Hello,

We make a plastic construction set for children of eight and over. We want a motorised gear drive kit for it: a small electric drive with gears that a child builds up, takes apart and builds into other models, by hand. We plan 100,000 a year. It is a cheap product, so cost matters a great deal.

It must fit our set. The grid is 9 mm. Sockets have a 5 mm bore and a notched mouth, 6.7 mm across the notches, 2.6 mm wide and 1.2 mm deep. Cross axles measure 4.7 mm over the arms, which are 1.8 mm thick. Gears are module 1 and also mesh at right angles.

It runs at 6 V from ordinary household cells, uses no more than 1.5 W in normal running, and lasts six hours on one set of cells. The slowest output turns at about 180 rpm unloaded and carries 0.03 N m. We want forward, stop and reverse, drive both lengthwise and crosswise, and three speeds to compare. Two of those speeds should come out on axles with at least 8 mm free for a wheel or crank. Children should see the works turning.

Built up, it should stand on a table by itself, within 150 x 150 x 70 mm and 250 g with cells. The driving unit alone must stay within 80 x 30 x 30 mm.

Children will hold a wheel still, pull on leads, and join two sets in every way they can. Nothing may break or overheat. Cells must be reachable only with a tool, with no loose fastener to lose. EN 71 and IEC 62115 apply.

We have our own moulding, welding and packing lines, a toolroom and a press shop. Our usual suppliers cover turned parts, die castings, extrusions, springs, rubber, printed boards, motors and fasteners.

Regards,
Product manager, construction sets

**Design reasoning**

**What the motor has to give**

The running load is light: 0.03 N m at an output that turns at 180 rpm when free. The hard case is the child who holds a wheel. Then the full stall torque passes through every tooth, and a sudden jam adds the energy of the rotor. I take a jam as 1.7 times stall, an estimate still to be tested.

I choose a 130-size brushed motor with a slow 6 V winding: 4,800 rpm free and 4.3 mN m at stall. It needs 4,800 / 180 = 26.7:1. A common fast winding of 12,000 rpm would need 67:1, so more stages. On real cells, through the protective devices, I count on 3.7 mN m at stall.

**Four stages in a three-pitch box**

The unit should fill three grid pitches, 27 mm, so that its sockets line up with everything else. Inside the walls that leaves about 24 x 19.4 mm for gears. A worm would do the reduction in one step, but it locks when a child turns the wheel by hand, and its output leaves the motor's line.

Spur gears on two shafts keep the output in line if the number of stages is even. Two stages of about 5.2:1 at module 0.4 need 57-tooth wheels, 22.8 mm across, which are too tall. Three stages of 3:1 put the shafts 8.8 mm apart. To fit the height, their 13.2 mm wheels would reach at least 14.8 mm sideways, where there is 12, and the output would end on the wrong shaft. Four equal stages of 11:25 give (25/11)^4 = 26.7. The shafts are 7.2 mm apart, and with the second one 32 degrees below level its wheels reach 11.4 mm sideways and 9.1 mm down. That fits.

An 11-tooth pinion would be undercut, so I shift its profile by +0.3 and the wheel's by -0.3, which keeps the centre distance. The last two wheels are wider, because the torque grows: the faces are 1.6, 1.5, 2.4 and 4.5 mm. With 78% efficiency the in-line output stalls at 3.7 x 26.7 x 0.78 = 77 mN m. On the last wheel's 5 mm pitch radius that is 15.4 N, and 15.4 / (4.5 x 0.4 x 0.26) = 33 MPa. A jam gives about 55 MPa, close to what acetal stands, and warm acetal stands less. That stays open: before release the last wheel must get wider or the train a slip clutch.

The gears are acetal. The four that follow the motor's pinion run on two 1.5 mm steel pins, with silicone grease. One nylon moulding, the pin plate, locates the motor's boss and both pins, so the centres don't depend on the housing's seam. A nylon bulkhead closes the train on three pillars. The result is a rigid cassette that drops into grooves in the housing.

**Two outputs and three gears**

The last gear carries a mitre gear whose hub is the lengthwise output, a cross socket in the end wall. A collar behind that mitre bears on the bulkhead, so pushing an axle in doesn't load the motor. A second mitre turns the drive to the side at 1:1, one pitch behind the front sockets. Both have ten stub teeth at module 1. I estimate their contact ratio at about 1.3, and close to 1 with all play taken up.

On the side axle sits a 36-tooth gear, which drives an 18 and then a 22: 180, 360 and 295 rpm. With 41 and 26 teeth the speeds would spread further, to 410 and 284 rpm, but the axles would stand 29.5 and 22 mm apart, where the grid has no sockets. These stand (36 + 18) / 2 = 27 mm apart, three pitches, and (18 + 22) / 2 = 20 mm, where two pitches by one measure 20.1. The medium gear has no room for holes beside its hub; the large one has four sockets. The gears are 8.4 mm wide, so the large one has 0.3 mm on each side between the housing and the cranked gear beam behind it. Their teeth are full over the middle 3 mm and bevelled toward both faces, to let them mesh at right angles too.

The small and medium gears overhang, so their axles turn in tubes 13.7 mm long. The gear beam hangs on two pins at its foot, 74 mm from the last axle, and is steadied only by the large gear's axle. That costs some stiffness but leaves the gears in plain view.

Axles hold by friction. Each cross bore has 0.1 mm play and two pads that are 0.05 mm tight. Moulding scatters by more than that, so the core pins start steel-safe and are lapped to fit. That is toolroom work I accept, because a stiffer grip would defeat a child's hand. Lapping leaves the scatter, so the grip over a run has still to be shown.

**Cells, switch and leads**

At about 0.2 A, AAA cells of roughly 1 Ah last five hours, which is too short. Four C cells weigh around 260 g alone. Four AA cells weigh 92 g and, at about 2 Ah, should last ten hours. They can't fit in the driving unit, so they get a holder of 67 x 64 x 18 mm, which is also the foot of the model. It plugs onto a double beam of five rows, which three pins hold behind the motor. The switch has a small box in front, on a five-hole beam, where a hand reaches it without passing the gears.

A two-pole centre-off slide switch gives forward, stop and reverse. A thermistor on the motor's can is there for long stalls, and a 0.75 A resettable fuse at the cells for short circuits. With like plugs, a second set's holder could go into the motor's socket and put 12 V across about 2.1 ohm, nearly 6 A. So the cells' plug has three poles and a 6.9 mm body, and the motor socket's well is 4.9 mm wide. Each lead carries a moulded stop behind a wall or rib, which is there to keep a pull off the solder.

**Making and building it**

At 100,000 a year every plastic piece of our own is injection moulded: acetal for gears, axles, bush and pins, nylon for the two gearbox plates, ABS for the rest. Most walls and bores have half a degree to 1 degree of draft, and the beams' sockets and the cross bores guide over a straight 3 mm land. The gearmotor's two shells are clear ABS, so the train shows. They are ultrasonically welded, because screws would invite opening. The price is that a failed gearmotor is replaced whole. Contact plates are stamped from nickel-plated steel, with separate coil springs. Motor, switch, connectors, steel pins and screws are bought.

The pinion goes onto the motor, the motor onto the pin plate, then the gears, the bulkhead and the output mitre. The side mitre and the cassette drop into the far shell, mesh in view, and the near shell closes them. The child adds the front beam and the switch box, then the double beam and the gear beam, the gears with their axles, and last the holder. Only the cells need service.

**Against the brief**

- Grid: met. The sockets and the gears' axles stand on it, the last axle 0.1 mm off, so the gears also mesh on the set's other beams. Sockets (5 mm bore, notches 6.7 x 2.6 x 1.2 mm), axles (4.7 x 1.8 mm) and module 1: met, though the front beam's two-notched sockets take pins one way round only. Meshing at right angles: to be tested.
- 6 V: 4 x 1.5 V, met. Running power: 0.2 A x 6 V = 1.2 W of 1.5 W, met by calculation.
- Speed: 4,800 / 26.7 = 180 rpm before gearbox drag. With drag it isn't shown; if it measures low, the winding must be faster. 0.03 N m: met by calculation, with stall at 0.077 N m in line and 0.066 at the side. Under that load the in-line output slows to about 110 rpm.
- Six hours: to be tested.
- Forward, stop, reverse, and both drive directions: met.
- Three speeds: 180, 295 and 360 rpm, met. Free axle ends: 10.5 and 11.1 mm against 8, met. The holder limits a wheel on the slow axle to about 14 mm radius, and the medium axle stalls near 0.031 N m, so it suits light loads only.
- Works visible: met.
- Size: 120 x 129 x 61 mm built up (limit 150 x 150 x 70) and 73 x 27 x 27 mm for the driving unit (80 x 30 x 30), both met.
- Mass: budgeted at 180 g, and nearer 200 g when the mouldings are added up. Met either way, against 250 g.
- Standing alone: met by estimate, with the centre of mass about 10 mm inside the holder's front edge.
- Building by hand: to be tested. Lifted by the motor, the upper of two pins 9 mm apart would see about 6 N from the holder and the gears, and pins let go at about 10 N, so a shake could part the model. The third pin, in the housing's upper socket, puts 18 mm between the outer pins and halves the pull to about 3 N. A hard shake can still part them, so these pins and the holder's own pegs need a shake test, and stiffer barbs if they part.
- Stalls, jams and lead pulls: not yet met, and to be tested once the last wheel is wider or the train has a slip clutch. With all end float taken the wrong way, the second and third wheels can just rub. Their gap is 0.35 mm and the floats add up to 0.4 mm, so the gap must grow. The thermistor trips on 0.4 A at 65 degrees C, just what a stall draws on cells, so the heat of a stall on weaker cells must be worked out.
- Two sets joined: met for the plugs, as the cells' plug can't enter the motor's socket. Two motors geared evenly against each other stall, which is to be tested. Geared unevenly, one can drive the other backward, beyond its stall load, or so fast that it charges the cells; both cases need a sum before release.
- Cells behind a tool: met, with a hex-socket screw that stays in the cover.
- EN 71 and IEC 62115: to be tested.
- Cost: not costed; parts, moulds and assembly have to be priced first.

design.py (build123d, millimetres) builds the pieces and their assembly, and ends with product, the parts list, where each made piece names the folder of its shop programs. Its other words: bodies: what moves as one, the first standing still; joins: how the copies of a body hold; joints: a tree, each at 0 in the pose drawn; holds_by: the pair that keeps a setting, or hand, or load; flexible: thin and springy; stops: copies that meet at the end of a range; couples: gears, screws, belts and cables; cables: drawn only; order: each copy with the way it comes from, and how far; show: about six seconds of the product at work; yearly: how many are made in a year; spec: the ratings, loads, sizes and flows of such a product; drives: what moves each axis. Part 1 of 2:

FILE: design.py
"""Drive group of a pin-and-beam construction set: gearmotor, switch box, cell holder and three gears."""

from functools import cache
from math import acos, cos, pi, radians, sin, tan

from build123d import *


DRAFT = 1  # walls
RIB_DRAFT = 0.5  # ribs, fins, tubes and bores
WALL = 1.5
PRESS = 0.04  # interference of press fits
RUN = 0.2  # play of running fits
LAND = 3  # the part of a bore that guides has no draft
LEAD_IN = 0.3

# The set's standard socket, split pin and cross axle
PITCH = 9
BORE = 5
BOSS_D = 8.6
MOUTH_D, MOUTH_DEPTH = 5.2, 1.2
NOTCH_SPAN, NOTCH_W = 6.7, 2.6  # the notches leave a wall of 0.9
CROSS_D, CROSS_ARM, CROSS_PLAY = 4.7, 1.8, 0.1  # the axle, and its play in a cross bore
# More grip would be too stiff for a child's hand, so the core pins are left steel-safe and lapped to this fit at the mould's trial.
CROSS_GRIP = 0.05  # two pads in a bore's land are this much tight on the axle, and hold anywhere along it with 10 to 30 N
PIN_D, PIN_HOLLOW, PIN_SLIT, PIN_SLIT_LENGTH = 4.9, 3.3, 1.5, 7.2
PIN_END, PIN_CATCH = PITCH - 0.1, PITCH - MOUTH_DEPTH
BARB_D, BARB_W, BARB_RAMP, COLLAR_D = 5.7, 2.2, 0.5, 6.3  # barbs and collar are tabs that sit in the notches
COLLAR_POINT = 0.3  # the tabs of the collar are pointed, and steer the pin into the notches
BARB_ROOM_D = 6
PEG_D, PEG_HOLLOW = 4.96, 2.8
LONG_AXLE_L, SHORT_AXLE_L, AXLE_HEAD, AXLE_HEAD_D = 4 * PITCH, 20.4, 1, 6.6
BUSH_D, BUSH_L = 6.8, PITCH / 2

# Housing: x = 0 at the front sockets, y = 0 on the seam, heights from the motor's axis
AXIS_Z = 3.5 * PITCH  # the cell holder stands on the floor
HALF_W = 1.5 * PITCH
HALF_H = 11.2
BODY_REAR, END_X = -43, -2.7
REAR_COLUMN = -4 * PITCH
TUBE_D, TUBE_FOOT_D = 8.7, 8.9
FORK = PITCH / 2  # half the gap between the middle lugs
NECK_X = 2.1
BARREL_R, COLLAR_R, BARREL_REAR, COLLAR_X, RAMP = 11.5, 12, -65.9, -61, 2.5
TAIL_X = -68.4
FIN_T, FIN_PITCH, FIN_COUNT = 1.2, 3.45, 5  # the fins are 0.9 thick at their tips
DOME_X, DOME_D, DOME_H, DOME_FIN_PITCH = -63.7, 8.4, 4.5, 2.6
PANEL_X, PANEL_H, PANEL_DEPTH = (-30, -8.5), 10.1, 0.25
POCKET_X, POCKET_DEPTH, POCKET_COVE_D = -7.7, 4, 5.8
POST_X, POST_Z, POST_D = -10, 8, 4.4
POST_DOWEL_D, DOME_DOWEL_D, DOWEL_LENGTH, DOME_DOWEL_Z = 2.2, 1.6, 3, 11.4
ROOM_H, ROOM_W = HALF_H - WALL, HALF_W - WALL
BARREL_ROOM_R, BARREL_ROOM_REAR = 10.35, -64.85
CRADLE_RIBS = (-56, -45)
WIRE_D, WIRE_GRIP = 1.2, 1.05  # 26 AWG, and what its grips squeeze it to
WIRE_SLOT, ANCHOR_X, WIRE_Z = (-49.5, -45), (-52, -50), -8.65  # the lead's way in, and the rib that takes its pull
STOP_L, STOP_W, STOP_T = 2.5, 6, 1.8  # the block that is moulded on each lead
# Ultrasonic weld: the far shell's energy director melts into the near shell's well, until the lands beside it meet
DIRECTOR_W, DIRECTOR_TIP, DIRECTOR_H, WELL_W, WELL_DEPTH = 0.5, 0.05, 0.45, 0.8, 0.15
WELD_RING_R, WELD_TAIL_X = 3.7, -66.5

# 130-size motor
MOTOR_FACE, MOTOR_L, MOTOR_D, MOTOR_FLATS = -39.5, 25.1, 20.4, 15.4
MOTOR_BOSS_D, MOTOR_NOSE, MOTOR_TAIL = 6.15, 1.6, 2.1
MOTOR_HOLES, MOTOR_THREAD, MOTOR_HOLE_DEPTH, MOTOR_SCREW_L = 12.4, 2, 3.2, 4
SHAFT_D, SHAFT_L, PINION_PRESS = 2, 9.4, 0.02  # the knurl drives the pinion, so that its hub is stretched by only 1%
TAG_X, TAG_Y, TAG_Z, TAG_W, TAG_T = -62.2, 2.4, -9, 2, 0.3
PTC_L, PTC_W, PTC_T = 5, 3.5, 1

# Reducer: four stages of 11:25, then a mitre pair to the side
# The contact ratio is 1.46, and 1.23 with the play of both bores taken up.
FINE_MODULE, PINION_TEETH, WHEEL_TEETH, SHIFT, FINE_BACKLASH = 0.4, 11, 25, 0.3, 0.08
PINION_TIP, PINION_ROOT, WHEEL_TIP, WHEEL_ROOT = 2.7, 1.8, 5.3, 4.4
PINION_FOOT, WHEEL_FOOT, MITRE_FOOT = 1.25, 1.4, 1.2  # how far the teeth spread at their roots
LAY_BEARING = -32  # the layshaft lies on the side mitre's side, so that their forces on the output largely cancel
LAY = Vector(FINE_MODULE * (PINION_TEETH + WHEEL_TEETH) / 2, 0).rotate(Axis.Z, LAY_BEARING)
FINE_RUN = 0.1  # play of the reducer's bearings
GEAR_PIN_D, LAY_PIN_L, MAIN_PIN_L = 1.5, 18, 10
LAY_PIN_GAP, MAIN_PIN_GAP = 0.6, 0.5  # each pin is trapped: a stop stands this far off its end, and clears the longest ISO 2338 pin
GEAR_BORE = GEAR_PIN_D + FINE_RUN
END_FLOAT, THRUST_D, THRUST_H = 0.1, 3.2, 0.15
GATE_R, GATE_WELL_D, GATE_WELL = 2.9, 1.8, 0.4  # the gates' scars lie in wells, clear of the running faces
MITRE_MODULE, MITRE_TEETH, MITRE_BACKLASH = 1, 10, 0.14
MITRE_ADDENDUM, MITRE_DEDENDUM, MITRE_SHIFT = 0.85, 1, 0.1
OUTPUT_BACK, OUTPUT_TOE, OUTPUT_MITRE_D = 5.6, 3.2, 11.2  # the mitres' faces, from their apex, and their outsides
SIDE_BACK, SIDE_TOE, SIDE_MITRE_D = 6, 3.6, 10.1
MITRE_GAP = 0.35  # between the side mitre's tips and the end wall
MITRE_DISH_D, MITRE_DISH = 4.8, 0.6
MITRE_HUB_D, SLEEVE_D, SOCKET_DEPTH = 6.6, 9.4, 6.5
OUTPUT_COLLAR_D, SIDE_COLLAR_D, JOURNAL_D, STUB_L = 6.4, 8, 4.8, 4
SIDE_X = -PITCH  # the side output stands on the grid of the sockets
MOTOR_PINION_L, PINION_COLLAR = 2.1, 4.5
PINION_GAP = 0.5  # under the hood; it takes up the scatter of the motor shaft's length
FIRST_WHEEL, FIRST_PINION = 1.6, 4.4
SECOND_WHEEL, SECOND_PINION = 1.5, 2.9
THIRD_WHEEL, THIRD_PINION = 2.4, 5.05
OUTPUT_WHEEL, CORE_RING_R, CORE_RING_W = 4.5, 2.6, 1.2
# The pin plate holds the motor and both pins, and the bulkhead stands on its three pillars.
PLATE_T, BASE_T, PLATE_H, GROOVE_W, RAIL_T = 1.5, 1.2, 18.8, 1.8, 1.6
REAR_PLATE_X = -31.6  # rear faces
MITRE_X = SIDE_X - OUTPUT_BACK - THRUST_H
FRONT_PLATE_X = MITRE_X - END_FLOAT - PLATE_T
NOSE_D, HOOD_X, SEAT_D, SEAT_FLOOR = 8.4, (-28.2, -26), 3.2, 0.6
MOTOR_HEAD_ROOM, MOTOR_FLANGE = 4.4, 1.6
PILLARS, PILLAR_D, SPIGOT_D = [(-9, -5.5), (-9, 5.5), (8.5, 6)], 3.4, 2
LAY_PIN_X, MAIN_PIN_X = REAR_PLATE_X - 0.8, HOOD_X[0] + SEAT_FLOOR
PINION_X = HOOD_X[0] - PINION_GAP - MOTOR_PINION_L
FIRST_X = REAR_PLATE_X + BASE_T + END_FLOAT
SECOND_X = HOOD_X[1] + END_FLOAT
THIRD_X = FIRST_X + THRUST_H + FIRST_WHEEL + FIRST_PINION + END_FLOAT
OUTPUT_X = SECOND_X + THRUST_H + SECOND_WHEEL + SECOND_PINION + END_FLOAT

# The three outer gears
MODULE, BACKLASH, ADDENDUM, DEDENDUM = 1, 0.2, 0.95, 1.45
LARGE_TEETH, SMALL_TEETH, MEDIUM_TEETH = 36, 18, 22  # 27 and 20 mm between centres, which the grid offers too
GEAR_W, GEAR_LAND, WEB_T, RIM_T, HUB_D = 8.4, 3, 1.8, 1.1, 6.7
FRAME_W, FRAME_POCKET = 3.4, 1.8  # walls of 0.8 round the square pockets
SMALL_FRAME_R, MEDIUM_FRAME_R = 5.3, 7
SPOKE_OFFSET, SPOKE_T = 4.3, 1.1
GEAR_Y = 2 * PITCH
SMALL_BEARING, MEDIUM_BEARING = 0, 63.4  # directions from centre to centre: three pitches along, then one along and two up
LARGE_AT = Vector(SIDE_X, 0)
SMALL_AT = LARGE_AT + Vector(MODULE * (LARGE_TEETH + SMALL_TEETH) / 2, 0).rotate(Axis.Z, SMALL_BEARING)
MEDIUM_AT = SMALL_AT + Vector(MODULE * (SMALL_TEETH + MEDIUM_TEETH) / 2, 0).rotate(Axis.Z, MEDIUM_BEARING)

# Beams
BEAM_HOLES = 5
CORE_BASE, CORE_H, CORE_DEPTH = 4, 1.6, 3.6  # the three-cornered pockets
ARM_WIDTHS, ARM_OFFSETS, ARM_FLANGE = (4.8, 8, 4.8, 4.8), (0, 0, 0, -1.7), 1.1  # gear beam
FOOT_X = REAR_COLUMN - PITCH
GEAR_BEAM_Y = GEAR_Y + PITCH
BEARING_TUBE_D, BEARING_TAIL, BEARING_NOSE = 7, PITCH / 2, 0.2  # the overhung gears run in long tubes
AXLE_END_Y = GEAR_BEAM_Y + PITCH / 2 + BEARING_TAIL + END_FLOAT  # under the short axle's head, and under the bush

# Switch box: z from its back toward the viewer
BOX_L, BOX_H, BOX_D, BOX_R = 35.6, 17.6, 1.5 * PITCH, 1.8
EAR_T, EAR_D, EAR_TOP = 1.8, 7.4, -3.5
BOX_X, BOX_Y = REAR_COLUMN / 2, -HALF_W - PITCH - EAR_T
SLOT_L, SLOT_W = 10.6, 3.6
MARK_Z, MARK_H = 6.5, 0.25
ARROW_FROM, ARROW_HEAD, ARROW_TIP, ARROW_W, ARROW_HEAD_W = 4.7, 11.5, 15, 1.8, 4.4
KNOB_L, KNOB_W, KNOB_OUT, KNOB_RIBS, TRAVEL = 4, 3.1, 2.4, 7, 6
SWITCH_L, SWITCH_W, SWITCH_H, SWITCH_WELL, SWITCH_GAP = 14, 6.6, 7, 2.5, 0.2
SWITCH_PIN_X, SWITCH_PIN_Y, SWITCH_HOLE = 3, 1.25, 0.9
BOARD_L, BOARD_W, BOARD_T = 32, 13.6, 1.2
BOARD_Z = BOX_D - WALL - SWITCH_GAP - SWITCH_H - BOARD_T
SCREW_D, SCREW_L, SCREW_HOLE, SCREW_PILOT, SCREW_BOSS = 2.2, 9.5, 2.5, 1.7, 4.6
SCREW_X, SCREW_Y, HEAD_ROOM_D, HEAD_SINK = 12.6, -2.2, 4.6, 1.9
MOTOR_JACK_X, SUPPLY_JACK_X, JST_Y, JST_PITCH, JST_HOLE = -10, 10.8, 4.2, 2, 0.75  # JST PH sockets, their pads 1.2 or more clear of the switch's case
JST_END, JST_W, JST_H, JST_OFFSET, JST_WELL, PLUG_HEAD = 1.95, 4.5, 6, 0.55, 4.5, 2
MOTOR_POLES, SUPPLY_POLES = 2, 3  # the cells' plug is too wide for the motor's socket; its middle pole is empty

# Holder for four IEC LR6 cells
HOLDER_L, HOLDER_W, HOLDER_H, HOLDER_R = 67, 64, 2 * PITCH, 2.5
SIDE_WALL, LEDGE = 2, 1  # the cover slides on a ledge in each side wall
PAD_T, PAD_D = 2.4, 7
HOLDER_X, HOLDER_Y = -47.8, GEAR_Y + PITCH / 2 + PAD_T + HOLDER_W / 2
CELL_D, CELL_L, CELL_PITCH, CELL_Z = 14.3, 50.3, 14.9, 9
LANES = [(k - 1.5) * CELL_PITCH for k in range(4)]
PARTITION_X, PARTITION_Z = -24.6, 3.2
BAY = (-23.2, 31.8)  # backs of the contact plates
CONTACT_T, CONTACT_W, CONTACT_Z, CONTACT_R = 0.4, 9.6, (4.8, 16.4), 0.8
DIMPLE_D, DIMPLE_H = 2.6, 0.5
TONGUE_W, TONGUE_L, TONGUE_NECK, TONGUE_HOLE, BEND_R = 3, 5.2, 2, 1.2, 0.4
EYE_X, EYE_Z = BAY[0] + CONTACT_T - TONGUE_L + TONGUE_W / 2, CONTACT_Z[0] - TONGUE_NECK + CONTACT_T
FUSE_D, FUSE_T, FUSE_PITCH, FUSE_LEAD_D, FUSE_HEIGHT = 7, 3, 5, 0.5, 7.5
SPRING_D, SPRING_WIRE, SPRING_COILS, SPRING_FREE = 4.6, 0.45, 3, 6
SPRING_FITTED = BAY[1] - BAY[0] - 2 * CONTACT_T - DIMPLE_H - CELL_L
LIP_T, LIP_OVER = 1.4, 0.8
STUD_W, STUD_H, STAKE_W, STAKE_H = 3, 1.6, 1.2, 0.5  # a stud holds the melt for its head, which is drawn square
TAB_W, TAB_T, TAB_REACH, TAB_LEAD = 5, 1.4, 1.4, 0.4
COVER_SCREW_X, COVER_SEAT = -27, 6.4
INSERT_D, INSERT_L, INSERT_HOLE, INSERT_BOSS = 3.5, 4, 3.1, 7  # the hole as moulded; the hot insert melts it out to its own size
MELT_BORE, MELT_L = 1.8, 1.5  # what melt the knurl doesn't take lies as a ring under the insert
COVER_THREAD, COVER_SCREW_L, COVER_THREAD_L, WAIST_D = 2.5, 10, 3.6, 1.8
KEEPER_D, KEEPER_BORE, KEEPER_T, KEEPER_Z = 5, 2, 0.4, 2
LEAD_X, LEAD_Z, GRIP_Y = -28.8, 7, -27.2
LEAD_SEAT, LEAD_MOUTH = 1.3, 2  # widths of the lead's notch, at the wires and at the rim
PEG_COLUMNS, PEG_ROWS = [x - HOLDER_X for x in (FOOT_X, REAR_COLUMN)], [AXIS_Z - k * PITCH for k in (2, 3)]


# ---------------------------------------------------------------- sketches

def level(z, down=False):
    """The plane at height z; one that looks down keeps x and mirrors y."""
    return Plane((0, 0, z), x_dir=(1, 0, 0), z_dir=(0, 0, -1 if down else 1))


def rect(x0, x1, y0, y1, z=0, down=False, r=0):
    with BuildSketch(level(z, down)) as sketch:
        with Locations(((x0 + x1) / 2, (y0 + y1) / (-2 if down else 2))):
            RectangleRounded(abs(x1 - x0), abs(y1 - y0), r) if r else Rectangle(abs(x1 - x0), abs(y1 - y0))
    return sketch.sketch


def disc(d, x=0, y=0, z=0, down=False):
    with BuildSketch(level(z, down)) as sketch:
        with Locations((x, -y if down else y)):
            Circle(d / 2)
    return sketch.sketch


def disc_across(d, x):
    """A circle about the X axis."""
    with BuildSketch(Plane.YZ.offset(x)) as sketch:
        Circle(d / 2)
    return sketch.sketch


def cross(z=0, over=0, span=None):
    """Section of the set's cross axle; over makes it wider, and span is a size over the arms of its own."""
    with BuildSketch(level(z)) as sketch:
        Rectangle(2 * CROSS_D, CROSS_ARM + over)
        Rectangle(CROSS_ARM + over, 2 * CROSS_D)
        Circle((span or CROSS_D + over) / 2, mode=Mode.INTERSECT)
    return sketch.sketch


def mouth(x, y, z, down, notches=4):
    """The notched mouth of the set's socket with its lead-in, sunk into a face at height z."""
    with BuildPart() as tool:
        for depth, over, span_over in ((0, 2 * LEAD_IN, 0.1), (LEAD_IN, 0, 0), (MOUTH_DEPTH, -0.06, -0.06)):
            with BuildSketch(level(z - depth if down else z + depth)):
                with Locations((x, y)):
                    Rectangle(2 * NOTCH_SPAN, NOTCH_W + over)
                    if notches == 4:
                        Rectangle(NOTCH_W + over, 2 * NOTCH_SPAN)
                    Circle((NOTCH_SPAN + span_over) / 2, mode=Mode.INTERSECT)
                    Circle((MOUTH_D + 0.06 + over) / 2)
        loft(ruled=True)
    return tool.part


def two_sided(outline, width, taper=RIB_DRAFT):
    """The outline, raised to both sides of z = 0 with draft."""
    with BuildPart() as solid:
        extrude(outline, width / 2, taper=taper)
        mirror(about=Plane.XY)
    return solid.part


def flare(length):
    """How much wider a drafted bore gets over that length."""
    return 2 * length * tan(radians(RIB_DRAFT))


def bore_through(d, x, y, length):
    """A bore centred on z = 0, which opens from its land toward both faces."""
    lead = (length - LAND) / 2
    with BuildPart() as tool:
        extrude(disc(d, x, y), LAND / 2)
        extrude(disc(d + flare(lead), x, y, length / 2, True), lead, taper=RIB_DRAFT)
        mirror(about=Plane.XY)
    return tool.part


def socket_through(x, y, length, notches=4):
    """What a socket takes out of a piece of that length, centred on z = 0."""
    with BuildPart() as tool:
        add(bore_through(BORE, x, y, length))
        add(mouth(x, y, length / 2, True, notches))
        add(mouth(x, y, -length / 2, False, notches))
    return tool.part


def cross_grips(floor, start):
    """Two pads at the ends of a cross bore's arms along X, from its floor to start, and their ramps."""
    way, r = 1 if start > floor else -1, (CROSS_D - CROSS_GRIP) / 2
    with BuildPart() as pads:
        with BuildSketch(Plane.XZ):
            with BuildLine():
                Polyline((r, floor - way), (r, start - way * 0.1), (r + 0.4, start + way * 1.5), (r + 0.4, floor - way), close=True)
            make_face()
        revolve(axis=Axis.Z)
        Box(2 * CROSS_D, CROSS_ARM + 0.6, 4 * PITCH, mode=Mode.INTERSECT)
    return pads.part


def cross_socket(floor, top, land=LAND):
    """A bore for the set's cross axle: it guides and grips at its floor, and opens toward the top."""
    way = 1 if top > floor else -1
    start, lip = floor + way * land, top - way * LEAD_IN
    over = CROSS_PLAY + flare(abs(lip - start)) + 0.01
    with BuildPart() as tool:
        loft([cross(floor, CROSS_PLAY), cross(start, CROSS_PLAY), cross(lip, over), cross(top, over + LEAD_IN, CROSS_D + over + 0.1)], ruled=True)
        add(cross_grips(floor, start), mode=Mode.SUBTRACT)
    return tool.part


def cross_bore(length):
    """A cross bore through a piece of that length, centred on z = 0."""
    with BuildPart() as tool:
        for side in (-1, 1):
            add(cross_socket(0, side * length / 2, LAND / 2))
    return tool.part


def polar(r, angle):
    return r * cos(angle), r * sin(angle)


def flank(module, teeth, tip, root, backlash, shift=0, foot=1):
    """Radius and half angle along a 20 degree involute flank, from root to tip."""
    pressure = radians(20)
    base = module * teeth / 2 * cos(pressure)
    at_base = (pi / 2 + 2 * shift * tan(pressure) - backlash / 2 / module) / teeth + tan(pressure) - pressure
    start = max(base, root + 0.05)
    points = [(r, at_base - tan(acos(base / r)) + acos(base / r)) for r in (start, (start + tip) / 2, tip)]
    return [(root, foot * points[0][1]), *points]


def toothed(points, teeth, z=0):
    """A wheel's outline from one flank; the first tooth lies on +X."""
    (root, foot), (tip, land), step = points[0], points[-1], 2 * pi / teeth
    with BuildSketch(level(z)) as sketch:
        with BuildLine():
            for middle in (k * step for k in range(teeth)):
                for hand in (-1, 1):
                    side = [polar(r, middle + hand * half) for r, half in points]
                    Line(*side[:2])
                    ThreePointArc(*side[1:])
                Line(polar(tip, middle - land), polar(tip, middle + land))
                Line(polar(root, middle + foot), polar(root, middle + step - foot))
        make_face()
    return sketch.sketch


def pinion(z=0):
    return toothed(flank(FINE_MODULE, PINION_TEETH, PINION_TIP, PINION_ROOT, FINE_BACKLASH, SHIFT, PINION_FOOT), PINION_TEETH, z)


def wheel(z=0):
    return toothed(flank(FINE_MODULE, WHEEL_TEETH, WHEEL_TIP, WHEEL_ROOT, FINE_BACKLASH, -SHIFT, WHEEL_FOOT), WHEEL_TEETH, z)


def meshed(angle, teeth, other_teeth, bearing, near=0):
    """The angle, closest to near, of a wheel that lies at that bearing from one which stands at angle."""
    fits, step = bearing + 180 - 180 / other_teeth - (angle - bearing) * teeth / other_teeth, 360 / other_teeth
    return fits + step * round((near - fits) / step)


# ---------------------------------------------------------------- gearmotor housing
# A shell lies on its seam, z = 0. up is +1 if its own y is the product's z (near shell), -1 for the far one.

TUBES = [(x, y) for x in (0, REAR_COLUMN) for y in (-PITCH, PITCH)]
NECK_CORES, NECK_CORE_D = [(-1.8, -4.2), (-1.8, 4.2)], 1.4
CATCH_Z = HALF_W - PITCH + MOUTH_DEPTH  # where a pin's barb catches


@cache
def fork_gap():
    """The gap between the middle lugs, in which the in-line output lies."""
    with BuildPart() as gap:
        extrude(rect(END_X, NECK_X + 0.2, -7, 7), FORK, taper=DRAFT)
        for y in (-PITCH, PITCH):
            extrude(disc(TUBE_D, 0, y, FORK, True), FORK, taper=DRAFT, mode=Mode.SUBTRACT)
    return gap.part


@cache
def barrel():
    with BuildPart() as drum:
        with BuildSketch():
            Polygon((TAIL_X, 0), (BODY_REAR + 1, 0), (BODY_REAR + 1, BARREL_R), (COLLAR_X + RAMP, BARREL_R), (COLLAR_X, COLLAR_R), (TAIL_X, COLLAR_R), align=None)
        revolve(axis=Axis.X)
        extrude(rect(BARREL_REAR, 0, 0.15 - HALF_H, HALF_H - 0.15), HALF_W, taper=DRAFT, mode=Mode.INTERSECT)
    return drum.part


@cache
def finned_domes():
    """Two tubes at the tail, each cored down to a dome with three upright fins."""
    inner = (FIN_COUNT - 1) / 2 * FIN_PITCH
    gap = DOME_FIN_PITCH - FIN_T + 0.25
    with BuildPart() as domes:
        for y in (-PITCH, PITCH):
            extrude(disc(DOME_D, DOME_X, y), HALF_W, taper=RIB_DRAFT)
        for k in (-1.5, -0.5, 0.5, 1.5):
            x = DOME_X + k * DOME_FIN_PITCH
            extrude(rect(x - gap / 2, x + gap / 2, -20, 20, HALF_W, True), HALF_W - DOME_H, taper=RIB_DRAFT, mode=Mode.SUBTRACT)
        extrude(rect(TAIL_X - 2, BODY_REAR, -inner, inner), HALF_W, mode=Mode.SUBTRACT)
    return domes.part


@cache
def housing_skin():
    """The outside that both shells share."""
    fins_h = (FIN_COUNT - 1) / 2 * FIN_PITCH + FIN_T / 2
    with BuildPart() as skin:
        # gear case and socket tubes
        extrude(rect(BODY_REAR, 0, -HALF_H, HALF_H), HALF_W, taper=DRAFT)
        for x, y in TUBES:
            extrude(disc(TUBE_FOOT_D, x, y), CATCH_Z, taper=RIB_DRAFT)
            extrude(disc(TUBE_D, x, y, CATCH_Z), HALF_W - CATCH_Z, taper=RIB_DRAFT)
        add(fork_gap(), mode=Mode.SUBTRACT)
        # middle lug, necked to the tubes
        extrude(disc(TUBE_D, z=FORK), PITCH, taper=RIB_DRAFT)
        extrude(rect(-1, NECK_X, -PITCH, PITCH, FORK), PITCH, taper=RIB_DRAFT)
        # motor barrel with its level fins, end wall and upright fins
        add(barrel())
        for k in range(FIN_COUNT):
            y = (k - (FIN_COUNT - 1) / 2) * FIN_PITCH
            extrude(rect(TAIL_X, BODY_REAR + 1, y - FIN_T / 2, y + FIN_T / 2), HALF_W, taper=RIB_DRAFT)
        extrude(rect(TAIL_X, TAIL_X + FIN_T, -fins_h, fins_h), HALF_W, taper=RIB_DRAFT)
        extrude(rect(TAIL_X + 0.5, BARREL_REAR + 0.5, 0.5 - fins_h, fins_h - 0.5), 6.5)
        fillet(skin.edges().group_by(Axis.Z)[-1], 0.2)
        add(finned_domes())
        # sunk side panel
        extrude(rect(*PANEL_X, -PANEL_H, PANEL_H, HALF_W, True), PANEL_DEPTH, taper=10, mode=Mode.SUBTRACT)
    return skin.part


@cache
def wire_slot(up):
    with BuildPart() as slot:
        extrude(rect(*WIRE_SLOT, -up * (ROOM_H - 1), -up * (HALF_H + 0.3)), WIRE_D + 0.2, taper=3)
    return slot.part


@cache
def motor_room(up):
    """Inside of the barrel."""
    flat = MOTOR_FLATS / 2 + 0.02
    with BuildPart() as room:
        extrude(disc_across(2 * BARREL_ROOM_R, TAIL_X), MOTOR_FACE - 0.3 - TAIL_X)
        extrude(rect(BARREL_ROOM_REAR, 0, 0.05 - ROOM_H, ROOM_H - 0.05), HALF_W, taper=DRAFT, mode=Mode.INTERSECT)
        extrude(rect(BODY_REAR + WALL + 0.5, 0, -HALF_H, HALF_H), HALF_W, mode=Mode.SUBTRACT)
        # ribs on the motor's flats; the lower one takes the pull of the lead's stop, and its notch pinches the wires
        for x in CRADLE_RIBS:
            extrude(rect(x - 0.6, x + 0.6, up * flat, up * HALF_H, 7, True), 7, taper=RIB_DRAFT, mode=Mode.SUBTRACT)
        extrude(rect(*ANCHOR_X, -up * flat, -up * HALF_H, 7, True), 7, taper=RIB_DRAFT, mode=Mode.SUBTRACT)
        extrude(rect(ANCHOR_X[0] - 0.4, ANCHOR_X[1] + 0.4, -up * (flat - 1), -up * (ROOM_H - 0.3)), WIRE_GRIP)
        # room for the tags in the lower dome, and the seat of the rear boss
        extrude(disc(DOME_D - 2.2, DOME_X, -up * PITCH), DOME_H - 1.2, taper=DRAFT)
        extrude(disc_across(MOTOR_BOSS_D + 0.05, MOTOR_FACE - MOTOR_L - MOTOR_TAIL - 0.2), 3)
        add(wire_slot(up))
    return room.part


@cache
def gear_room(up):
    """Inside of the gear case."""
    groove, groove_h = FRONT_PLATE_X + PLATE_T / 2, PLATE_H / 2 + 0.13
    sleeve_end = SIDE_BACK + THRUST_H + END_FLOAT
    with BuildPart() as room:
        extrude(rect(BODY_REAR + WALL, END_X - WALL, -ROOM_H, ROOM_H), ROOM_W, taper=DRAFT)
        fillet([e for e in room.edges() if e.center().Z > 1], 0.6)
        for side in (-1, 1):
            extrude(disc(BARB_ROOM_D + 2.4, REAR_COLUMN, side * PITCH, ROOM_W, True), ROOM_W, taper=RIB_DRAFT, mode=Mode.SUBTRACT)
            extrude(disc(POST_D, POST_X, side * POST_Z, ROOM_W, True), ROOM_W, taper=RIB_DRAFT, mode=Mode.SUBTRACT)
            # rails for the bulkhead
            half = PLATE_T / 2 + RAIL_T
            extrude(rect(groove - half, groove + half, side * (ROOM_H - 1.3), side * HALF_H, ROOM_W, True), ROOM_W, taper=RIB_DRAFT, mode=Mode.SUBTRACT)
        # their groove, with a lead-in at the seam
        extrude(rect(groove - GROOVE_W / 2, groove + GROOVE_W / 2, -groove_h, groove_h), ROOM_W, taper=RIB_DRAFT)
        with BuildSketch(Plane.XZ):
            with Locations((groove, 0)):
                Trapezoid(GROOVE_W + 0.8, 1.2, 65, align=(Align.CENTER, Align.MIN))
        extrude(amount=groove_h - 0.05, both=True)
        if up > 0:
            # backing of the three outer pockets
            extrude(rect(POCKET_X - 1.2, 0, -HALF_H, HALF_H, ROOM_W, True), POCKET_DEPTH - 0.3, taper=DRAFT, mode=Mode.SUBTRACT)
        else:
            # sleeve of the side mitre, tied to the posts and the end wall, with a stop for the lay pin
            reach = ROOM_W - sleeve_end
            extrude(disc(SLEEVE_D, SIDE_X, 0, ROOM_W, True), reach, taper=RIB_DRAFT, mode=Mode.SUBTRACT)
            extrude(rect(POST_X - 1, POST_X + 1, -POST_Z, POST_Z, ROOM_W, True), reach, taper=RIB_DRAFT, mode=Mode.SUBTRACT)
            extrude(rect(SIDE_X, END_X, -2.6, 2.6, ROOM_W, True), reach, taper=RIB_DRAFT, mode=Mode.SUBTRACT)
            extrude(rect(LAY_PIN_X + LAY_PIN_L + LAY_PIN_GAP, POST_X, -LAY.Y - 0.8, -LAY.Y + 0.8, ROOM_W, True), reach, taper=RIB_DRAFT, mode=Mode.SUBTRACT)
            # the end wall is relieved for the mitre's tips
            extrude(disc(SIDE_MITRE_D + 2 * MITRE_GAP + flare(sleeve_end), SIDE_X), sleeve_end, taper=RIB_DRAFT)
            # middle socket of the rear column
            extrude(disc(BORE + 2, REAR_COLUMN, 0, ROOM_W, True), ROOM_W - CATCH_Z, taper=RIB_DRAFT, mode=Mode.SUBTRACT)
        extrude(rect(BODY_REAR + WALL + 0.3, MOTOR_FACE + 0.1, -MOTOR_FLATS / 2 - 0.2, MOTOR_FLATS / 2 + 0.2), 7.5, taper=RIB_DRAFT)
        extrude(disc_across(MITRE_HUB_D + RUN, END_X - WALL - 0.5), WALL + 0.7)
    return room.part


def weld_line(up, foot, tip, height):
    """A ridge of that section along the seam, broken at the openings; a negative height stands out of the shell."""
    case_y, barrel_y, clear = HALF_H - WALL / 2, HALF_H - WALL / 2 - 0.1, TUBE_FOOT_D / 2 + 0.3
    barrel_from, barrel_to = DOME_X + DOME_D / 2, REAR_COLUMN - clear
    runs = [((barrel_from, up * barrel_y), (barrel_to, up * barrel_y)),
            ((barrel_from, -up * barrel_y), (WIRE_SLOT[0] - 0.5, -up * barrel_y)), ((WIRE_SLOT[1] + 0.5, -up * barrel_y), (barrel_to, -up * barrel_y))]
    for side in (-1, 1):
        runs += [((REAR_COLUMN + clear, side * case_y), (-clear, side * case_y)), ((WELD_TAIL_X, side * (MOTOR_BOSS_D / 2 + 0.5)), (WELD_TAIL_X, side * (PITCH - 2.5)))]
    section = [(-foot / 2, 0), (foot / 2, 0), (tip / 2, height), (-tip / 2, height)][::1 if height > 0 else -1]
    with BuildPart() as line:
        for start, end in runs:
            way = Vector(end) - Vector(start)
            with BuildSketch(Plane(start, x_dir=Vector(-way.Y, way.X), z_dir=way)):
                Polygon(*section, align=None)
            extrude(amount=way.length)
        # round the front tubes, and round the outer half of the rear ones
        for x, y in TUBES:
            with BuildSketch(Plane.XZ.offset(-y)):
                Polygon(*[(x + WELD_RING_R + u, v) for u, v in section], align=None)
            revolve(axis=Axis((x, y, 0), (0, 0, y)), revolution_arc=180 if x else 360)
    return line.part


def dowels(up):
    """Place and diameter of the dowels that locate the shells."""
    return [(POST_X, -POST_Z, POST_DOWEL_D), (POST_X, POST_Z, POST_DOWEL_D), (DOME_X, up * DOME_DOWEL_Z, DOME_DOWEL_D)]


def shell_socket(x, y):
    """A socket from a shell's face down to the catch of the pin's barb."""
    with BuildPart() as tool:
        extrude(disc(BORE + flare(HALF_W - CATCH_Z), x, y, HALF_W, True), HALF_W - CATCH_Z, taper=RIB_DRAFT)
        add(mouth(x, y, HALF_W, True))
    return tool.part


def lug_socket():
    """The middle lug's socket; its inner mouth stops short of the end wall."""
    with BuildPart() as tool:
        with Locations((0, 0, PITCH)):
            add(socket_through(0, 0, PITCH))
        extrude(rect(-BOSS_D, END_X + 0.14, -BOSS_D, BOSS_D, CATCH_Z + 0.1, True), 2, taper=DRAFT, mode=Mode.SUBTRACT)
    return tool.part


def hollow_shell(up):
    """The skin less its rooms and the sockets that both shells have."""
    with BuildPart() as shell:
        add(housing_skin())
        add(motor_room(up), mode=Mode.SUBTRACT)
        add(gear_room(up), mode=Mode.SUBTRACT)
        for x, y in TUBES:
            add(shell_socket(x, y), mode=Mode.SUBTRACT)
            extrude(disc(BARB_ROOM_D, x, y), CATCH_Z, taper=RIB_DRAFT, mode=Mode.SUBTRACT)
        add(lug_socket(), mode=Mode.SUBTRACT)
        # the necks are cored from inside the fork
        for x, y in NECK_CORES:
            extrude(disc(NECK_CORE_D, x, y, FORK), 5, taper=RIB_DRAFT, mode=Mode.SUBTRACT)
    return shell.part


def outer_pockets():
    with BuildPart() as pockets:
        for y0, y1 in ((-PANEL_H, -5.4), (-4.3, 4.3), (5.4, PANEL_H)):
            extrude(rect(POCKET_X, -2.4, y0, y1, HALF_W, True), POCKET_DEPTH, taper=RIB_DRAFT)
        for y in (-PITCH, 0, PITCH):
            extrude(disc(TUBE_D + 0.1, 0, y, HALF_W - POCKET_DEPTH), POCKET_DEPTH, taper=DRAFT, mode=Mode.SUBTRACT)
        # the posts swell into the corner pockets
        for y in (-POST_Z, POST_Z):
            extrude(disc(POCKET_COVE_D, POST_X, y, HALF_W - POCKET_DEPTH), POCKET_DEPTH, taper=DRAFT, mode=Mode.SUBTRACT)
    return pockets.part


@cache
def make_near_shell():
    with BuildPart() as shell:
        add(hollow_shell(1))
        add(outer_pockets(), mode=Mode.SUBTRACT)
        for (x, y, d), depth in zip(dowels(1), (ROOM_W, ROOM_W, DOWEL_LENGTH + 0.3)):
            extrude(disc(d + 0.12, x, y), depth, taper=RIB_DRAFT, mode=Mode.SUBTRACT)
        add(weld_line(1, WELL_W, WELL_W - 0.02, WELL_DEPTH), mode=Mode.SUBTRACT)
    return shell.part


@cache
def far_shell_body():
    with BuildPart() as shell:
        add(hollow_shell(-1))
        # bearing of the side mitre, and the rear column's middle socket
        extrude(disc(MITRE_HUB_D + flare(HALF_W - SIDE_BACK) + RUN, SIDE_X, 0, SIDE_BACK), HALF_W, taper=RIB_DRAFT, mode=Mode.SUBTRACT)
        add(shell_socket(REAR_COLUMN, 0), mode=Mode.SUBTRACT)
        # dowels that locate the near shell; their posts are cored from outside
        for x, y, d in dowels(-1):
            with Locations((x, y, 0)):
                Cylinder(d / 2, DOWEL_LENGTH, align=(Align.CENTER, Align.CENTER, Align.MAX))
        chamfer(shell.edges().group_by(Axis.Z)[0], 0.3)
        for y in (-POST_Z, POST_Z):
            extrude(disc(2.2, POST_X, y, HALF_W, True), ROOM_W, taper=RIB_DRAFT, mode=Mode.SUBTRACT)
    return shell.part


def far_shell_blank():
    """The far shell as it leaves the mould, with the energy director on its seam."""
    with BuildPart() as shell:
        add(far_shell_body())
        add(weld_line(-1, DIRECTOR_W, DIRECTOR_TIP, -DIRECTOR_H))
    return shell.part


@cache
def make_far_shell():
    """The energy director has melted, and fills the near shell's well."""
    with BuildPart() as shell:
        add(far_shell_body())
        add(weld_line(-1, WELL_W, WELL_W - 0.02, -WELL_DEPTH))
    return shell.part


# ---------------------------------------------------------------- motor and reducer
# These pieces have the motor's axis as z, and the product's y and z as their x and y.

def make_motor():
    with BuildPart() as motor:
        with BuildSketch():
            Circle(MOTOR_D / 2)
            Rectangle(MOTOR_D + 1, MOTOR_FLATS, mode=Mode.INTERSECT)
        extrude(amount=-MOTOR_L)
        fillet(motor.edges().group_by(Axis.Z)[-1], 0.6)
        extrude(disc(MOTOR_BOSS_D), MOTOR_NOSE)
        extrude(disc(MOTOR_BOSS_D, z=-MOTOR_L, down=True), MOTOR_TAIL)
        extrude(disc(SHAFT_D + 0.04, z=MOTOR_NOSE, down=True), MOTOR_L + MOTOR_NOSE, mode=Mode.SUBTRACT)
        for x in (-MOTOR_HOLES / 2, MOTOR_HOLES / 2):
            extrude(disc(MOTOR_THREAD, x, down=True), MOTOR_HOLE_DEPTH, mode=Mode.SUBTRACT)
        with Locations(*[(x, TAG_Z + 0.2, TAG_X - MOTOR_FACE) for x in (-TAG_Y, TAG_Y)]):
            Box(TAG_T, 2.8, TAG_W)
    return motor.part


def make_motor_shaft():
    with BuildPart() as shaft:
        extrude(disc(SHAFT_D, z=END_FLOAT - MOTOR_L), MOTOR_L + SHAFT_L - END_FLOAT)
        chamfer(shaft.edges().filter_by(GeomType.CIRCLE), 0.2)
    return shaft.part


def make_capacitor():
    with BuildPart() as capacitor:
        Cylinder(1.1, 3.2)
        fillet(capacitor.edges().filter_by(GeomType.CIRCLE), 0.5)
        Cylinder(0.25, 2 * TAG_Y + 0.8)
    return capacitor.part


def make_motor_screw():
    with BuildPart() as screw:
        with BuildSketch(Plane.XZ):
            r = MOTOR_THREAD / 2
            Polygon((0, -MOTOR_SCREW_L), (r - 0.25, -MOTOR_SCREW_L), (r, 0.24 - MOTOR_SCREW_L), (r, 0), (2, 0), (2, 0.72), (1.2, 1.6), (0, 1.6), align=None)
        revolve(axis=Axis.Z)
        with Locations((0, 0, 1.6)):
            Box(2, 0.5, 1.8, mode=Mode.SUBTRACT)
            Box(0.5, 2, 1.8, mode=Mode.SUBTRACT)
    return screw.part


def make_thermistor():
    """A flat chip that lies on the motor's can at y = 0; its tongue lies against the plus tag, the red wire ends on its front."""
    with BuildPart() as chip:
        extrude(rect(-PTC_W / 2 - 0.4, PTC_W / 2 - 0.4, -PTC_T, 0, TAG_W / 2), PTC_L)
        extrude(rect(TAG_T / 2, TAG_T / 2 + 0.2, -PTC_T, 0, TAG_W / 2, True), TAG_W / 2)
    return chip.part


def make_lead_stop():
    """A block moulded on both wires of a lead, which run through it along z."""
    with BuildPart() as stop:
        with BuildSketch():
            RectangleRounded(STOP_W, STOP_T, 0.3)
            SlotOverall(2 * WIRE_D, WIRE_D, mode=Mode.SUBTRACT)
        extrude(amount=STOP_L)
    return stop.part


def make_dowel(length):
    with BuildPart() as dowel:
        extrude(disc(GEAR_PIN_D), length)
        chamfer(dowel.edges().filter_by(GeomType.CIRCLE), 0.15)
    return dowel.part


def make_motor_pinion():
    """A thick collar grips the shaft, which stops on the floor of the bore; the gate in the closed end leaves no knit line."""
    with BuildPart() as gear:
        extrude(pinion(), MOTOR_PINION_L)
        extrude(disc(2 * PINION_TIP + 0.04, down=True), PINION_COLLAR, taper=RIB_DRAFT)
        extrude(disc(SHAFT_D - PINION_PRESS, z=-PINION_COLLAR), PINION_COLLAR + MOTOR_FACE + SHAFT_L - PINION_X, mode=Mode.SUBTRACT)
        chamfer(gear.faces().sort_by(Axis.Z)[0].inner_wires()[0].edges(), LEAD_IN)
        extrude(disc(GATE_WELL_D, z=MOTOR_PINION_L, down=True), GATE_WELL, taper=10, mode=Mode.SUBTRACT)
    return gear.part


GATES = [polar(GATE_R, k * 2 * pi / 3) for k in range(3)]


def stepped_gear(wheel_w, pinion_w):
    with BuildPart() as gear:
        extrude(disc(THRUST_D), THRUST_H)
        extrude(wheel(THRUST_H), wheel_w)
        extrude(pinion(THRUST_H + wheel_w), pinion_w)
        extrude(disc(GEAR_BORE), THRUST_H + wheel_w + pinion_w, mode=Mode.SUBTRACT)
        chamfer(gear.faces().sort_by(Axis.Z)[0].inner_wires()[0].edges(), 0.2)
        for x, y in GATES:
            extrude(disc(GATE_WELL_D, x, y, THRUST_H), GATE_WELL, taper=10, mode=Mode.SUBTRACT)
    return gear.part


def make_first_gear():
    return stepped_gear(FIRST_WHEEL, FIRST_PINION)


def make_second_gear():
    return stepped_gear(SECOND_WHEEL, SECOND_PINION)


def make_third_gear():
    return stepped_gear(THIRD_WHEEL, THIRD_PINION)


def make_output_gear():
    shoulder = MITRE_X - OUTPUT_X
    with BuildPart() as gear:
        extrude(disc(THRUST_D), THRUST_H)
        extrude(wheel(THRUST_H), OUTPUT_WHEEL)
        extrude(disc(OUTPUT_COLLAR_D, z=THRUST_H + OUTPUT_WHEEL), THRUST_H)
        extrude(disc(JOURNAL_D, z=THRUST_H), shoulder - THRUST_H)
        extrude(cross(shoulder, CROSS_PLAY + PRESS, CROSS_D), STUB_L)
        chamfer(gear.edges().group_by(Axis.Z)[-1], LEAD_IN)
        # the floor of the bore keeps the main pin in its seat
        extrude(disc(GEAR_BORE), MAIN_PIN_X + MAIN_PIN_L + MAIN_PIN_GAP - OUTPUT_X, mode=Mode.SUBTRACT)
        # the wide wheel is cored out between hub and rim
        with BuildSketch(Plane.XZ):
            with Locations((CORE_RING_R, THRUST_H)):
                Trapezoid(CORE_RING_W, OUTPUT_WHEEL - 2, 89, align=(Align.CENTER, Align.MIN))
        revolve(axis=Axis.Z, mode=Mode.SUBTRACT)
        chamfer(gear.faces().sort_by(Axis.Z)[0].inner_wires()[0].edges(), 0.2)
    return gear.part


@cache
def mitre_teeth(back, toe, outside, shift):
    """Straight bevel teeth on z = 0, which run toward their apex at z = back, and end toe short of it."""
    slant, radius = cos(radians(45)), MITRE_MODULE * MITRE_TEETH / 2
    back_cone = radius / slant
    points = flank(MITRE_MODULE, MITRE_TEETH / slant, back_cone + MITRE_ADDENDUM, back_cone - MITRE_DEDENDUM, MITRE_BACKLASH, shift, MITRE_FOOT)
    rays = [(r * slant / (radius - (r - back_cone) * slant), half / slant) for r, half in points]
    with BuildPart() as teeth:
        loft([toothed([(ray * (back - z), half) for ray, half in rays], MITRE_TEETH, z) for z in (0, back - toe)], ruled=True)
        extrude(disc(outside), back - toe, taper=DRAFT, mode=Mode.INTERSECT)
    return teeth.part


def make_output_mitre():
    length = END_X - SIDE_X + OUTPUT_BACK
    with BuildPart() as gear:
        add(mitre_teeth(OUTPUT_BACK, OUTPUT_TOE, OUTPUT_MITRE_D, MITRE_SHIFT))
        extrude(disc(MITRE_HUB_D + flare(length)), length, taper=RIB_DRAFT)
        extrude(disc(OUTPUT_COLLAR_D, down=True), THRUST_H)
        add(cross_socket(STUB_L + 0.4, -THRUST_H), mode=Mode.SUBTRACT)
        add(cross_socket(length - SOCKET_DEPTH, length), mode=Mode.SUBTRACT)  # takes the set's cross axle
    return gear.part


def make_side_mitre():
    hub = HALF_W - SIDE_BACK
    with BuildPart() as gear:
        add(mitre_teeth(SIDE_BACK, SIDE_TOE, SIDE_MITRE_D, -MITRE_SHIFT))
        with BuildSketch(Plane.XZ):
            end = MITRE_HUB_D / 2
            Polygon((0, 0), (0, -hub), (end - 0.15, -hub), (end, 0.4 - hub), (end + flare(hub) / 2, 0), align=None)
        revolve(axis=Axis.Z)
        extrude(disc(SIDE_COLLAR_D, down=True), THRUST_H)
        extrude(disc(MITRE_DISH_D, z=SIDE_BACK - SIDE_TOE, down=True), MITRE_DISH, taper=45, mode=Mode.SUBTRACT)
        add(cross_socket(0, -hub), mode=Mode.SUBTRACT)  # takes the set's cross axle
    return gear.part


def plate_outline():
    with BuildSketch() as outline:
        Rectangle(2 * ROOM_W - 0.1, PLATE_H)
        chamfer(outline.vertices(), 0.8)
    return outline.sketch


def make_bulkhead():
    with BuildPart() as plate:
        extrude(plate_outline(), PLATE_T)
        extrude(disc(JOURNAL_D + FINE_RUN), PLATE_T, mode=Mode.SUBTRACT)
        extrude(disc(GEAR_PIN_D - PRESS, LAY.X, LAY.Y), PLATE_T, mode=Mode.SUBTRACT)
        for x, y in PILLARS:
            extrude(disc(SPIGOT_D - PRESS, x, y), PLATE_T, mode=Mode.SUBTRACT)
        chamfer(plate.edges().filter_by(GeomType.CIRCLE).group_by(Axis.Z)[0], 0.2)
    return plate.part


def wheel_room():
    """What the first gear needs in front of the pin plate."""
    with BuildPart() as room:
        extrude(disc(2 * WHEEL_TIP + 0.6, LAY.X, LAY.Y, BASE_T), HOOD_X[1] - REAR_PLATE_X, taper=-RIB_DRAFT)
    return room.part

def make_pin_plate():
    """One moulding sets the centres of the motor and of both pins; each pin stops on the floor of its seat."""
    nose, shoulder, screw_x = REAR_PLATE_X - MOTOR_FACE, FRONT_PLATE_X - REAR_PLATE_X, -MOTOR_HOLES / 2
    ceiling, roof = (x - REAR_PLATE_X for x in HOOD_X)
    with BuildPart() as plate:
        extrude(plate_outline(), BASE_T)
        # pillars, on whose shoulders the bulkhead stops
        for x, y in PILLARS:
            extrude(disc(PILLAR_D, x, y, BASE_T), shoulder - BASE_T, taper=RIB_DRAFT)
            extrude(disc(SPIGOT_D, x, y, shoulder), PLATE_T)
        chamfer(plate.edges().group_by(Axis.Z)[-1], 0.2)
        # a nose to the motor's face, and a hood over its pinion, open toward the first gear
        extrude(disc(NOSE_D, down=True), nose, taper=RIB_DRAFT)
        extrude(disc(MOTOR_HEAD_ROOM + 2, screw_x, down=True), nose, taper=RIB_DRAFT)
        extrude(disc(NOSE_D, z=BASE_T), roof - BASE_T, taper=DRAFT)
        extrude(disc(MOTOR_BOSS_D + 0.05, z=-nose), nose + ceiling, taper=RIB_DRAFT, mode=Mode.SUBTRACT)
        extrude(disc(MOTOR_BOSS_D + 0.05 + 2 * LEAD_IN, z=-nose), LEAD_IN + 0.05, taper=45, mode=Mode.SUBTRACT)
        add(wheel_room(), mode=Mode.SUBTRACT)
        extrude(disc(MOTOR_HEAD_ROOM - 0.2, screw_x, 0, MOTOR_FLANGE - nose), nose + roof, taper=-RIB_DRAFT, mode=Mode.SUBTRACT)
        extrude(disc(MOTOR_THREAD + 0.2, screw_x, 0, -nose), MOTOR_FLANGE, mode=Mode.SUBTRACT)
        # seats of the pins
        extrude(disc(SEAT_D, LAY.X, LAY.Y, down=True), REAR_PLATE_X - LAY_PIN_X + SEAT_FLOOR, taper=DRAFT)
        for at, floor, top in ((LAY, LAY_PIN_X - REAR_PLATE_X, BASE_T), (Vector(), MAIN_PIN_X - REAR_PLATE_X, roof)):
            extrude(disc(GEAR_PIN_D - PRESS, at.X, at.Y, floor), top - floor, mode=Mode.SUBTRACT)
            extrude(disc(GEAR_PIN_D + 0.2, at.X, at.Y, top, True), 0.2, taper=40, mode=Mode.SUBTRACT)
    return plate.part


# ---------------------------------------------------------------- the set's gears, axles, beams and pins
# These pieces are centred on z = 0, with their sockets along z.

def rim_radius(teeth):
    return MODULE * (teeth / 2 - DEDENDUM)


def bevelled_tooth(teeth):
    """An involute tooth on +X that is bevelled down to the rim on both faces."""
    root, tip = rim_radius(teeth), MODULE * (teeth / 2 + ADDENDUM)
    full = [polar(r, half) for r, half in flank(MODULE, teeth, tip, root - 0.3, BACKLASH)]
    waist = [polar(r, 0.8 * half) for r, half in flank(MODULE, teeth, tip - 0.75, root - 0.3, BACKLASH)]
    slim = [(root - 0.3, 0.42), (root + 0.05, 0.4), (root + 0.2, 0.32), (root + 0.35, 0.16)]
    sections = [(GEAR_LAND / 2, full), (GEAR_LAND / 2 + 1.2, waist), (GEAR_W / 2 - 0.1, slim)]
    with BuildPart() as tooth:
        for z, points in [(-z, points) for z, points in sections[::-1]] + sections:
            with BuildSketch(level(z)):
                with BuildLine():
                    other = [(x, -y) for x, y in points]
                    Polyline(points[1], points[0], other[0], other[1])
                    ThreePointArc(*other[1:])
                    Line(other[3], points[3])
                    ThreePointArc(*points[:0:-1])
                make_face()
        loft(ruled=True)
    return tooth.part


def gear_blank(teeth):
    """Teeth, rim, web and hub."""
    with BuildPart() as gear:
        add(two_sided(disc(2 * rim_radius(teeth) + 0.1), GEAR_W))
        for side in (-1, 1):
            extrude(disc(2 * (rim_radius(teeth) - RIM_T), z=side * GEAR_W / 2, down=side > 0), (GEAR_W - WEB_T) / 2, taper=DRAFT, mode=Mode.SUBTRACT)
        add(two_sided(disc(HUB_D + 0.1), GEAR_W, DRAFT))
        with PolarLocations(0, teeth):
            add(bevelled_tooth(teeth))
        add(cross_bore(GEAR_W), mode=Mode.SUBTRACT)
    return gear.part


def frame_block(radius, teeth):
    with BuildPart() as block:
        extrude(rect(radius - FRAME_W / 2, rim_radius(teeth) - 0.4, -FRAME_W / 2, FRAME_W / 2), GEAR_W / 2, taper=RIB_DRAFT)
        fillet(block.edges().group_by(Axis.Z)[1].sort_by(Axis.X)[:2], 0.6)
        mirror(about=Plane.XY)
    return block.part


def frame_pockets(radius):
    with BuildPart() as pockets:
        for side in (-1, 1):
            half = FRAME_POCKET / 2
            extrude(rect(radius - half, radius + half, -half, half, side * GEAR_W / 2, side > 0), (GEAR_W - WEB_T) / 2, taper=DRAFT)
    return pockets.part


@cache
def make_small_gear():
    with BuildPart() as gear:
        add(gear_blank(SMALL_TEETH))
        with PolarLocations(0, 4, 45):
            add(frame_block(SMALL_FRAME_R - 0.15, SMALL_TEETH))
            add(frame_pockets(SMALL_FRAME_R), mode=Mode.SUBTRACT)
    return gear.part


@cache
def make_medium_gear():
    with BuildPart() as gear:
        add(gear_blank(MEDIUM_TEETH))
        with PolarLocations(0, 4, 45):
            add(frame_block(MEDIUM_FRAME_R, MEDIUM_TEETH))
            add(frame_pockets(MEDIUM_FRAME_R), mode=Mode.SUBTRACT)
    return gear.part


def spoke_pair():
    """Two ribs that run from the sockets to the rim."""
    end = ((rim_radius(LARGE_TEETH) - 0.5) ** 2 - SPOKE_OFFSET**2) ** 0.5
    with BuildPart() as spokes:
        for y in (-SPOKE_OFFSET, SPOKE_OFFSET):
            add(two_sided(rect(PITCH - 1, end, y - SPOKE_T / 2, y + SPOKE_T / 2), GEAR_W - 0.4, DRAFT))
    return spokes.part


@cache
def make_large_gear():
    with BuildPart() as gear:
        add(gear_blank(LARGE_TEETH))
        with PolarLocations(0, 4, 45):
            add(spoke_pair())
        for k in range(4):
            x, y = polar(PITCH, k * pi / 2)
            add(two_sided(disc(TUBE_D, x, y), GEAR_W))
            add(socket_through(x, y, GEAR_W), mode=Mode.SUBTRACT)
    return gear.part


def cross_axle(length, headed):
    """The set's plain cross axle, from z = 0 up, with pointed ends or with a head under it."""
    r, point = CROSS_D / 2, 0.5
    with BuildPart() as axle:
        extrude(cross(), length)
        with BuildSketch(Plane.XZ):
            Polygon((r - point, length), (r + point, length - 2 * point), (r + point, length), align=None)
            if not headed:
                Polygon((r - point, 0), (r + point, 0), (r + point, 2 * point), align=None)
        revolve(axis=Axis.Z, mode=Mode.SUBTRACT)
        if headed:
            extrude(disc(AXLE_HEAD_D, down=True), AXLE_HEAD)
            chamfer(axle.edges().group_by(Axis.Z)[0], LEAD_IN)
    return axle.part


def make_long_axle():
    return cross_axle(LONG_AXLE_L, False)


def make_short_axle():
    return cross_axle(SHORT_AXLE_L, True)


def make_bush():
    """A collar that grips an axle."""
    with BuildPart() as bush:
        add(two_sided(disc(BUSH_D), BUSH_L, DRAFT))
        add(cross_bore(BUSH_L), mode=Mode.SUBTRACT)
    return bush.part


def edge_cores():
    """The three-cornered pockets between two sockets, in both faces, at the +y edge of a beam."""
    base = BOSS_D / 2 - 1.15
    with BuildPart() as cores:
        for side in (-1, 1):
            with BuildSketch(level(side * PITCH / 2, side > 0)):
                with Locations((0, -side * (base - CORE_H / 2))):
                    Trapezoid(CORE_BASE, CORE_H, 45, rotation=90 - side * 90)
            extrude(amount=CORE_DEPTH, taper=RIB_DRAFT)
    return cores.part


def grid(columns, rows):
    return [((i - (columns - 1) / 2) * PITCH, (j - (rows - 1) / 2) * PITCH) for i in range(columns) for j in range(rows)]


def straight_beam(holes, rows, notches):
    half_l, half_w = ((n - 1) * PITCH / 2 + BOSS_D / 2 for n in (holes, rows))
    with BuildPart() as beam:
        add(two_sided(rect(-half_l, half_l, -half_w, half_w, r=BOSS_D / 2 - 0.2), PITCH))
        for x, y in grid(holes, rows):
            add(socket_through(x, y, PITCH, notches), mode=Mode.SUBTRACT)
        edge = (rows - 1) * PITCH / 2
        places = [Pos(x, side * edge) * Rot(Z=90 - side * 90) for x, _ in grid(holes - 1, 1) for side in (-1, 1)]
        if rows > 1:
            places += [Pos(side * (holes - 1) * PITCH / 2, 0) * Rot(Z=-side * 90) for side in (-1, 1)]
            for x, y in grid(holes - 1, 1):
                for side in (-1, 1):
                    extrude(disc(4.4, x, y, side * PITCH / 2, side > 0), CORE_DEPTH, taper=DRAFT, mode=Mode.SUBTRACT)
        with Locations(*places):
            add(edge_cores(), mode=Mode.SUBTRACT)
    return beam.part


@cache
def make_beam():
    return straight_beam(BEAM_HOLES, 1, 2)


@cache
def make_double_beam():
    return straight_beam(5, 2, 4)


GEAR_BEAM_SOCKETS, GEAR_BEAM_BEARINGS = [Vector(FOOT_X, -PITCH), Vector(FOOT_X, 0), LARGE_AT], [SMALL_AT, MEDIUM_AT]


def beam_arm(length, width):
    """An I-section arm from the origin along +X."""
    with BuildPart() as arm:
        add(two_sided(rect(0, length, -width / 2, width / 2), PITCH))
        if length > 2 * PITCH:
            for side in (-1, 1):
                extrude(rect(4.4, length - 4.4, ARM_FLANGE - width / 2, width / 2 - ARM_FLANGE, side * PITCH / 2, side > 0, 0.6), CORE_DEPTH, taper=DRAFT, mode=Mode.SUBTRACT)
    return arm.part


@cache
def make_gear_beam():
    """The cranked beam in which the three axles run."""
    knees = GEAR_BEAM_SOCKETS + GEAR_BEAM_BEARINGS
    front, rear = PITCH / 2 + BEARING_NOSE, -PITCH / 2 - BEARING_TAIL
    with BuildPart() as beam:
        # the tubes come first, so that arms in line with each other meet inside one
        for at in knees:
            add(two_sided(disc(TUBE_D, at.X, at.Y), PITCH))
        for a, b, width, offset in zip(knees, knees[1:], ARM_WIDTHS, ARM_OFFSETS):
            with Locations(Plane(a, x_dir=b - a, z_dir=(0, 0, 1)).location * Pos(Y=offset)):
                add(beam_arm((b - a).length, width))
        for at in GEAR_BEAM_SOCKETS:
            add(socket_through(at.X, at.Y, PITCH), mode=Mode.SUBTRACT)
        # these bores are narrowest next to the gear, and a ring keeps its rim off the beam
        for at in GEAR_BEAM_BEARINGS:
            extrude(disc(BEARING_TUBE_D, at.X, at.Y, PITCH / 2), BEARING_NOSE)
            extrude(disc(BEARING_TUBE_D, at.X, at.Y, -PITCH / 2, True), BEARING_TAIL, taper=RIB_DRAFT)
            extrude(disc(CROSS_D + RUN + flare(front - rear), at.X, at.Y, rear), front - rear, taper=RIB_DRAFT, mode=Mode.SUBTRACT)
    return beam.part


@cache
def barbs():
    """Two tabs, as wide as a notch takes, ramped both ways, so that a pin clicks in and pulls out by hand."""
    r, rise = PIN_D / 2, (BARB_D - PIN_D) / 2
    foot = PIN_CATCH - BARB_RAMP / 2
    with BuildPart() as tabs:
        with BuildSketch(Plane.XZ):
            Polygon((0, foot), (r - rise / 2, foot), (r + rise, PIN_CATCH + BARB_RAMP), (r - 0.2, PIN_END), (0, PIN_END), align=None)
        revolve(axis=Axis.Z)
        Box(BARB_D + 1, BARB_W, 2 * PITCH, mode=Mode.INTERSECT)
    return tabs.part


def collar_tabs():
    """Half of the two tabs that stop a pin on the floor of the notches."""
    half, tip, height = BARB_W / 2, COLLAR_POINT / 2, MOUTH_DEPTH - 0.1
    with BuildPart() as tabs:
        with BuildSketch(Plane.YZ):
            Polygon((-half, 0), (half, 0), (half, 0.2), (tip, height), (-tip, height), (-half, 0.2), align=None)
        extrude(amount=COLLAR_D, both=True)
        extrude(disc(COLLAR_D), height, mode=Mode.INTERSECT)
    return tabs.part


@cache
def make_pin():
    """Hollow connector pin with a collar of two pointed tabs and two split, barbed ends."""
    with BuildPart() as pin:
        with BuildSketch(Plane.XZ):
            Polygon((0, 0), (PIN_D / 2, 0), (PIN_D / 2, PIN_END - 0.5), (PIN_D / 2 - 0.2, PIN_END), (0, PIN_END), align=None)
        revolve(axis=Axis.Z)
        add(barbs())
        add(collar_tabs())
        extrude(disc(PIN_HOLLOW, z=PIN_END, down=True), PIN_END, taper=RIB_DRAFT, mode=Mode.SUBTRACT)
        with BuildSketch(Plane.XZ):
            with Locations((0, PIN_END)):
                SlotOverall(2 * PIN_SLIT_LENGTH, PIN_SLIT, rotation=90)
        extrude(amount=BORE, both=True, mode=Mode.SUBTRACT)
        mirror(about=Plane.XY)
    return pin.part
